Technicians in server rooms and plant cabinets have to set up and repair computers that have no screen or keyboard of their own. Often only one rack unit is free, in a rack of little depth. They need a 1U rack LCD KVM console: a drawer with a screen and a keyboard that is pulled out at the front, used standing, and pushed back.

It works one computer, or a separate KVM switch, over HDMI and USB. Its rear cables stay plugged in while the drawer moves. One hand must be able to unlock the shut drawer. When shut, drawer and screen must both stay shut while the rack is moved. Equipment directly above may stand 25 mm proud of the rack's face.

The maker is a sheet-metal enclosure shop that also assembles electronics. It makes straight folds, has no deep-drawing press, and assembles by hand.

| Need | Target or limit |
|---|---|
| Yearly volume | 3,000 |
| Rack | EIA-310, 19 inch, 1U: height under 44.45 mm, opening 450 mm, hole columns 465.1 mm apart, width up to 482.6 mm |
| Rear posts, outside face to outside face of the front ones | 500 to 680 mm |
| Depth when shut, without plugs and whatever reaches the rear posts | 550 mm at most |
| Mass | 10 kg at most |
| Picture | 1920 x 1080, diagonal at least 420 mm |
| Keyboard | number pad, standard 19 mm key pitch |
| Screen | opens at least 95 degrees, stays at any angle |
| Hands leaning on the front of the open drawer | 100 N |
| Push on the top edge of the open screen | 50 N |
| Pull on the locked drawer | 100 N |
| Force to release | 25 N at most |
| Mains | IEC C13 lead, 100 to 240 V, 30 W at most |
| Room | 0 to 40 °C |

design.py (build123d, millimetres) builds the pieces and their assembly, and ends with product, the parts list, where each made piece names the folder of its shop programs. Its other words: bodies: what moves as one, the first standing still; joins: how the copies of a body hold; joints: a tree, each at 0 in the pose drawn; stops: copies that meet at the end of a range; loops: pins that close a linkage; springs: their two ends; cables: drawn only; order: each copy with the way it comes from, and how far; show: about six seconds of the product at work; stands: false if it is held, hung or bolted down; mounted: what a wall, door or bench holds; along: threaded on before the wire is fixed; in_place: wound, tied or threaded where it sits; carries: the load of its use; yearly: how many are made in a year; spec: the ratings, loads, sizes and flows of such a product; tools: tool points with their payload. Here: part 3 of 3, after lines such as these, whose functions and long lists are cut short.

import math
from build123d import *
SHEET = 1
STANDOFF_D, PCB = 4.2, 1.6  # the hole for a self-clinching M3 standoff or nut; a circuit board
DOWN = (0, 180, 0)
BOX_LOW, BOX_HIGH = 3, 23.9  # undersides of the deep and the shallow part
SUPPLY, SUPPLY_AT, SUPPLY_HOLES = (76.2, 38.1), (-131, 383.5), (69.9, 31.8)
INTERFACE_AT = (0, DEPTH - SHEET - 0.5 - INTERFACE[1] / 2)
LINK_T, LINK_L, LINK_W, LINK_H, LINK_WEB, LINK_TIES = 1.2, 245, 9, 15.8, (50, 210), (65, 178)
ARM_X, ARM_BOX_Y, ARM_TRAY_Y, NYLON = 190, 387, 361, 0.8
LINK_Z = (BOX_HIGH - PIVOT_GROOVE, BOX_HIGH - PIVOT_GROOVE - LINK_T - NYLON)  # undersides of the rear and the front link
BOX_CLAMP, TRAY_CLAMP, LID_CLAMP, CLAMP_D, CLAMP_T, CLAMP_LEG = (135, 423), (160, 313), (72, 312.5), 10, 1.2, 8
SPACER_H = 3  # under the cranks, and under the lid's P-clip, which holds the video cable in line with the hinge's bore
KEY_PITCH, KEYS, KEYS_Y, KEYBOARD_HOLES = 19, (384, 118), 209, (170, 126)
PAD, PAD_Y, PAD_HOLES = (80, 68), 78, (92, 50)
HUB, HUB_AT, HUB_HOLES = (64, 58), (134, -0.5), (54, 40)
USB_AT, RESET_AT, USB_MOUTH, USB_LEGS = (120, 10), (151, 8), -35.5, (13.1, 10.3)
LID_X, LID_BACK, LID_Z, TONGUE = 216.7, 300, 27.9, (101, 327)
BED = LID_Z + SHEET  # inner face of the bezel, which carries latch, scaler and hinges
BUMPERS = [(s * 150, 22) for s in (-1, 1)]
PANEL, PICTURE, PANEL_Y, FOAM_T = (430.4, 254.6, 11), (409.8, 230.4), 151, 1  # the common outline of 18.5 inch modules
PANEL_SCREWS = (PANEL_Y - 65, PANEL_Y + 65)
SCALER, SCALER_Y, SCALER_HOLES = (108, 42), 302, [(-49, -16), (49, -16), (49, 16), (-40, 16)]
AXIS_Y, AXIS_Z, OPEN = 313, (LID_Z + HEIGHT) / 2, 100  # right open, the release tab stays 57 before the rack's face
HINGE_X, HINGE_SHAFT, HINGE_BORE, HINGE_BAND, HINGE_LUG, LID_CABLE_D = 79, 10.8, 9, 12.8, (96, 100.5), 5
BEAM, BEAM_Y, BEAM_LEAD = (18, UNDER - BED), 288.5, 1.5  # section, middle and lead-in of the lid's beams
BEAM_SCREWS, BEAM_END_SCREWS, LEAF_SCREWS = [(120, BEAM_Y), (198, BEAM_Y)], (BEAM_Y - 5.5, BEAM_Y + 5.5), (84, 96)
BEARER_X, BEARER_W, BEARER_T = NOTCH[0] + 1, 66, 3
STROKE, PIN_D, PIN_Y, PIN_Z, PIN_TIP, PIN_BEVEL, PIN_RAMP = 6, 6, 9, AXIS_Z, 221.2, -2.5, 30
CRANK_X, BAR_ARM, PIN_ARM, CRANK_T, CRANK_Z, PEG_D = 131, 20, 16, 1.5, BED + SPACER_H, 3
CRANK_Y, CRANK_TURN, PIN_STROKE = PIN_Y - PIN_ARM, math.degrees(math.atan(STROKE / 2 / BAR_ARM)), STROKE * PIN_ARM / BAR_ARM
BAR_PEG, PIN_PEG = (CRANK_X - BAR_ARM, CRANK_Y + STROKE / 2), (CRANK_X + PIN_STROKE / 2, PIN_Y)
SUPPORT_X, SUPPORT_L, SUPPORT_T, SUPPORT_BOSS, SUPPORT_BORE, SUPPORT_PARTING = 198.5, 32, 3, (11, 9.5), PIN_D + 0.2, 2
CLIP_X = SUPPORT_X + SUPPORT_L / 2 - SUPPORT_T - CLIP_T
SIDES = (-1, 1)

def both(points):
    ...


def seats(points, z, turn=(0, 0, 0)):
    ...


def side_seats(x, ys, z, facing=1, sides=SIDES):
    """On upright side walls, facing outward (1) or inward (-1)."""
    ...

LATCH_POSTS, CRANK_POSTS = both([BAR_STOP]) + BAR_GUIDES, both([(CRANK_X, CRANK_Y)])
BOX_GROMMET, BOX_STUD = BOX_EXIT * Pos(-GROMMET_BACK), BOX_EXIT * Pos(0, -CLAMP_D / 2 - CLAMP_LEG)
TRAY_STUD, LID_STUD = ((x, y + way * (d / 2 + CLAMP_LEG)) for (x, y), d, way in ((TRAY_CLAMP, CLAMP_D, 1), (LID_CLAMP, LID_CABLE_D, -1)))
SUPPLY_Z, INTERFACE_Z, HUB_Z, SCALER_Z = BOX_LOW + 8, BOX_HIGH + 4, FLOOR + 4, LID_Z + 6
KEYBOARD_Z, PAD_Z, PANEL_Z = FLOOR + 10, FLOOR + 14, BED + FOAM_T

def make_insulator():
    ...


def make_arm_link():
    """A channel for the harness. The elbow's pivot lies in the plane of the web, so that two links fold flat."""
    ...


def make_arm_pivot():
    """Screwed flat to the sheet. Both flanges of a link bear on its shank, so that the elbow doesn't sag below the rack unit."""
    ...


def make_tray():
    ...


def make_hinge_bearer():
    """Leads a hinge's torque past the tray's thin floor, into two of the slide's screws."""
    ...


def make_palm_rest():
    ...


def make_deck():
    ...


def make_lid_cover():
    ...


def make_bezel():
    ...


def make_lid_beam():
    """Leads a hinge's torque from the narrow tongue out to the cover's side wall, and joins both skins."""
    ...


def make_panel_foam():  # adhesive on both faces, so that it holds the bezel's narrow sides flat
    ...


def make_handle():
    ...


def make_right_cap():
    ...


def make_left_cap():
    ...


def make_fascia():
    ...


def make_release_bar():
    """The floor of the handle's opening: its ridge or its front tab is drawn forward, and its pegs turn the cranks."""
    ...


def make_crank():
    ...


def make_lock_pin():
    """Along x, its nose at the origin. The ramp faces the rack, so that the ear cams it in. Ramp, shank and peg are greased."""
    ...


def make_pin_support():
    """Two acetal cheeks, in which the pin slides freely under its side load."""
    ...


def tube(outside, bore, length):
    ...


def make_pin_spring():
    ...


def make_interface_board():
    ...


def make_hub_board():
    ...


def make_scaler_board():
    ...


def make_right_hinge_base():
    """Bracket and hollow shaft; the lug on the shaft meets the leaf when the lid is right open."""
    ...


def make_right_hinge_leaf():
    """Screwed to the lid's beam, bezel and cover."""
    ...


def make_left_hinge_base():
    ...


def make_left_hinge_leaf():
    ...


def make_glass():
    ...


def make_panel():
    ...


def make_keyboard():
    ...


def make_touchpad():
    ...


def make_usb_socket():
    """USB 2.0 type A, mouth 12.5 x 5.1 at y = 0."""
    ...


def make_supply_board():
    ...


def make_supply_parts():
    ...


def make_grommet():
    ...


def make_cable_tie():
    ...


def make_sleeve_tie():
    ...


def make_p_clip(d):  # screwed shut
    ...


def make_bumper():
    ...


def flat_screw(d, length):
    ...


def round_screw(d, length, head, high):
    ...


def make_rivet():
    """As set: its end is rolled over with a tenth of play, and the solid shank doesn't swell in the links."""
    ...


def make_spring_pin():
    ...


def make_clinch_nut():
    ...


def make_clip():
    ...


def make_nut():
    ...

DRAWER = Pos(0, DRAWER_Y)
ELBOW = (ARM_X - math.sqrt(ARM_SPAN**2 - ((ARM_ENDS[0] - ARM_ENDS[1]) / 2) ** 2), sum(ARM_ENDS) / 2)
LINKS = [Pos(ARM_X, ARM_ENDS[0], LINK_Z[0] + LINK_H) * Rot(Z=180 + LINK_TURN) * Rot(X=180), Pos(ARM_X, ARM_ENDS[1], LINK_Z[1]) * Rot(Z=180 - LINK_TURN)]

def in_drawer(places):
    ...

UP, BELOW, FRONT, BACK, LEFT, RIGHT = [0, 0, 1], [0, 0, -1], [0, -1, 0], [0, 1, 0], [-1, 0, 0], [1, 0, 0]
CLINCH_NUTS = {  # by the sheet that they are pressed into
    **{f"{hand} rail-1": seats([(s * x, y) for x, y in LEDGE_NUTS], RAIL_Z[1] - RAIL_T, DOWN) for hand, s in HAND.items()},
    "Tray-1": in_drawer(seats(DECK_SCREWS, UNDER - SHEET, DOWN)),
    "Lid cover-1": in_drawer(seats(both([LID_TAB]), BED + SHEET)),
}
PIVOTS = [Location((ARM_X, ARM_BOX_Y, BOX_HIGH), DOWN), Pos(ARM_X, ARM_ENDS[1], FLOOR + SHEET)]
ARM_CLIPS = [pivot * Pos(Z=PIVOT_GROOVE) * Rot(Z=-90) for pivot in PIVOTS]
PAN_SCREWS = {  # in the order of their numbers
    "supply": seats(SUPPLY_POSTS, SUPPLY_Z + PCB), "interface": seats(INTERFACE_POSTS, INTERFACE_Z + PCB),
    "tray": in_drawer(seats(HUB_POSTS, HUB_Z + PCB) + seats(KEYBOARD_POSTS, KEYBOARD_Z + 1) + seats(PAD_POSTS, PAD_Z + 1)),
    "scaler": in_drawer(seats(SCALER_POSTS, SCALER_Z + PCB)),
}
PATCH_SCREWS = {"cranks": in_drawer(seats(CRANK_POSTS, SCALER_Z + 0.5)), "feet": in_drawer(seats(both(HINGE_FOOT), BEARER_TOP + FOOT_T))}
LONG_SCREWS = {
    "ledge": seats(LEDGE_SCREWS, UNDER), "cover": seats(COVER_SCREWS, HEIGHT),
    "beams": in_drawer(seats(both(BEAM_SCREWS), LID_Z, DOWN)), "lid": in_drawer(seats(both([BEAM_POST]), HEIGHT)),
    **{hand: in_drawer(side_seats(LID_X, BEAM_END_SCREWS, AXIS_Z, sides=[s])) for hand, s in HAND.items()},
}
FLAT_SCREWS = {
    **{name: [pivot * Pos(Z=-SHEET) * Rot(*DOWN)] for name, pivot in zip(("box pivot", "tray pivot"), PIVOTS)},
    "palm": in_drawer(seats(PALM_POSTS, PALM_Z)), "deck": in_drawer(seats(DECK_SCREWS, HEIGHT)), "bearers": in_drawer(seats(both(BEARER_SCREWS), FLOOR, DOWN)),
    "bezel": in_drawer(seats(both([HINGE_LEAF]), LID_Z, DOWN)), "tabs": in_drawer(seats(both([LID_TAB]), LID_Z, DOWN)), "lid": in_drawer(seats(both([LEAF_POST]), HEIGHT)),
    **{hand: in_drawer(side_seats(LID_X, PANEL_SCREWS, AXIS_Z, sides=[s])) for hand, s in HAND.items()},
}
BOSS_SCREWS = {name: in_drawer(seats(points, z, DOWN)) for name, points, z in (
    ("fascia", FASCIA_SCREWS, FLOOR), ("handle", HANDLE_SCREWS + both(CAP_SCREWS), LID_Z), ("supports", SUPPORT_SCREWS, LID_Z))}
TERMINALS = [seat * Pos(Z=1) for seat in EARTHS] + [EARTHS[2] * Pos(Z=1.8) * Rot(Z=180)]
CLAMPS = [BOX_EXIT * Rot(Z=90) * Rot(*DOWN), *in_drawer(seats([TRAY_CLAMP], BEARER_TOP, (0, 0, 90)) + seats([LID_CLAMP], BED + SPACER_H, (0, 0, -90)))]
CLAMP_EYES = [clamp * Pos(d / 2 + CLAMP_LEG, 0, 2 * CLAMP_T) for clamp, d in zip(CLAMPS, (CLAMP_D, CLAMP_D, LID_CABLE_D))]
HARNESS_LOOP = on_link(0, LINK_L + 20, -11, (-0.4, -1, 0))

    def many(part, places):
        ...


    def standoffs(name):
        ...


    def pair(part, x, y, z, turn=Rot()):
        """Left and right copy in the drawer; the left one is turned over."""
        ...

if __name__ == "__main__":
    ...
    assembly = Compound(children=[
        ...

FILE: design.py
        *many(make_nut(), [TERMINALS[k] * Pos(Z=0.8) for k in (0, 1, 4, 3)]),  # Earth nut
        *many(make_p_clip(CLAMP_D), CLAMPS[:2]),  # Harness clamp
        CLAMPS[2] * make_p_clip(LID_CABLE_D),  # Cable clamp-1
        *many(tube(4, 0, 12), [eye * Pos(Z=-2 * CLAMP_T - SHEET - under) for eye, under in zip(CLAMP_EYES, (0, BEARER_T, SPACER_H))]),  # Clamp stud
        *many(tube(9, 4.3, 0.8), CLAMP_EYES),  # Clamp washer
        *many(make_nut(), [eye * Pos(Z=0.8) for eye in CLAMP_EYES]),  # Clamp nut
        Pos(*SUPPLY_AT, BOX_LOW + SHEET) * make_insulator(),  # Insulator-1
        Pos(*SUPPLY_AT, SUPPLY_Z) * make_supply_board(),  # Supply board-1
        Pos(*SUPPLY_AT, SUPPLY_Z + PCB) * make_supply_parts(),  # Supply parts-1
        Pos(*INTERFACE_AT, INTERFACE_Z) * make_interface_board(),  # Interface board-1
        BOX_GROMMET * Pos(Z=SHEET) * make_grommet(),  # Grommet-1
        *many(make_arm_link(), LINKS),  # Arm link
        *many(make_arm_pivot(), PIVOTS),  # Arm pivot

        *many(make_cable_tie(), [link * Pos(x) for link in LINKS for x in LINK_TIES]),  # Cable tie
        Plane(HARNESS_LOOP[1], UP, HARNESS_LOOP[2]) * make_sleeve_tie(),  # Sleeve tie-1
        *many(make_rivet(), [Pos(*ELBOW, LINK_Z[0] + LINK_H), Location((*ELBOW, LINK_Z[1]), DOWN)]),  # Elbow rivet
        *many(tube(9, 4.3, NYLON), [Pos(*ELBOW, LINK_Z[1] + z) for z in (LINK_H, LINK_T)]),  # Nylon washer
        *many(tube(8, 4.3, SPACER_H), in_drawer(seats([*CRANK_POSTS, LID_STUD], BED))),  # Spacer
        DRAWER * make_tray(),  # Tray-1
        *many(make_hinge_bearer(), in_drawer([Location((0, AXIS_Y), turn) for turn in (180, 0)])),  # Hinge bearer
        DRAWER * make_palm_rest(),  # Palm rest-1
        DRAWER * make_deck(),  # Deck-1
        DRAWER * make_fascia(),  # Fascia-1
        DRAWER * Pos(0, KEYS_Y, KEYBOARD_Z) * make_keyboard(),  # Keyboard-1
        DRAWER * Pos(0, PAD_Y, PAD_Z) * make_touchpad(),  # Touchpad-1
        DRAWER * Pos(*HUB_AT, HUB_Z) * make_hub_board(),  # Hub board-1
        DRAWER * Pos(USB_AT[0], USB_MOUTH, USB_AT[1]) * make_usb_socket(),  # USB socket-1
        *many(make_bumper(), in_drawer(seats(BUMPERS, LID_Z))),  # Bumper
        DRAWER * make_left_hinge_base(),  # Left hinge base-1
        DRAWER * make_right_hinge_base(),  # Right hinge base-1
        DRAWER * make_left_hinge_leaf(),  # Left hinge leaf-1
        DRAWER * make_right_hinge_leaf(),  # Right hinge leaf-1
        DRAWER * make_bezel(),  # Bezel-1
        DRAWER * make_lid_cover(),  # Lid cover-1
        DRAWER * Pos(0, PANEL_Y, BED) * make_panel_foam(),  # Panel foam-1
        DRAWER * Pos(0, PANEL_Y, PANEL_Z) * make_panel(),  # Display panel-1
        DRAWER * Pos(0, PANEL_Y, PANEL_Z) * make_glass(),  # Display glass-1

        *pair(make_lid_beam(), 0, BEAM_Y, AXIS_Z),  # Lid beam
        *many(flat_screw(4, 25), in_drawer(seats(both([(x, BEAM_Y - BEAM[0] / 2) for x in LEAF_SCREWS]), AXIS_Z, (90, 0, 0)))),  # Leaf screw
        DRAWER * Pos(0, SCALER_Y, SCALER_Z + PCB) * Rot(Y=180) * make_scaler_board(),  # Scaler board-1
        DRAWER * make_handle(),  # Handle-1
        DRAWER * make_left_cap(),  # Left cap-1
        DRAWER * make_right_cap(),  # Right cap-1
        DRAWER * make_release_bar(),  # Release bar-1
        *pair(make_crank(), CRANK_X, CRANK_Y, CRANK_Z + CRANK_T / 2, Rot(Z=-CRANK_TURN)),  # Crank
        *many(make_pin_support(), in_drawer(seats(both([(SUPPORT_X, PIN_Y)]), BED))),  # Pin support
        *pair(make_lock_pin(), PIN_TIP, PIN_Y, PIN_Z),  # Lock pin
        *many(make_pin_spring(), in_drawer(side_seats(CLIP_X, [PIN_Y], PIN_Z, -1))),  # Pin spring
        *many(make_clip(), [DRAWER * p * Rot(Z=90 - 90 * s) for s, p in zip(SIDES, side_seats(CLIP_X, [PIN_Y], PIN_Z))] + ARM_CLIPS),  # E-clip
        *many(make_spring_pin(), in_drawer(seats(both([PIN_PEG]), PIN_Z + PIN_D / 2 - 8))),  # Pin peg
        *many(tube(7, 3.2, 0.5), in_drawer(seats(CRANK_POSTS, SCALER_Z) + side_seats(PANEL[0] / 2, PANEL_SCREWS, AXIS_Z))),  # Washer
        *many(round_screw(3, 5, 5.6, 2.4), sum(PAN_SCREWS.values(), [])),  # Pan screw
        *many(flat_screw(3, 4), sum(FLAT_SCREWS.values(), [])),  # Flush screw
        *many(flat_screw(3, 6), sum(LONG_SCREWS.values(), [])),  # Long flush screw
        *many(round_screw(3, 5, 5.6, 2.4), sum(PATCH_SCREWS.values(), [])),  # Patch screw
        *many(make_clinch_nut(), sum(CLINCH_NUTS.values(), [])),  # Clinch nut
        *many(flat_screw(3, 7), sum(BOSS_SCREWS.values(), [])),  # Boss screw
        *standoffs("Interface standoff"),  # Interface standoff
        *standoffs("Supply standoff"),  # Supply standoff
        *standoffs("Cover standoff"),  # Cover standoff
        *standoffs("Hub standoff"),  # Hub standoff
        *standoffs("Keyboard standoff"),  # Keyboard standoff
        *standoffs("Touchpad standoff"),  # Touchpad standoff
        *standoffs("Tray standoff"),  # Tray standoff
        *standoffs("Bar guide"),  # Bar guide
        *standoffs("Bezel standoff"),  # Bezel standoff
    ])
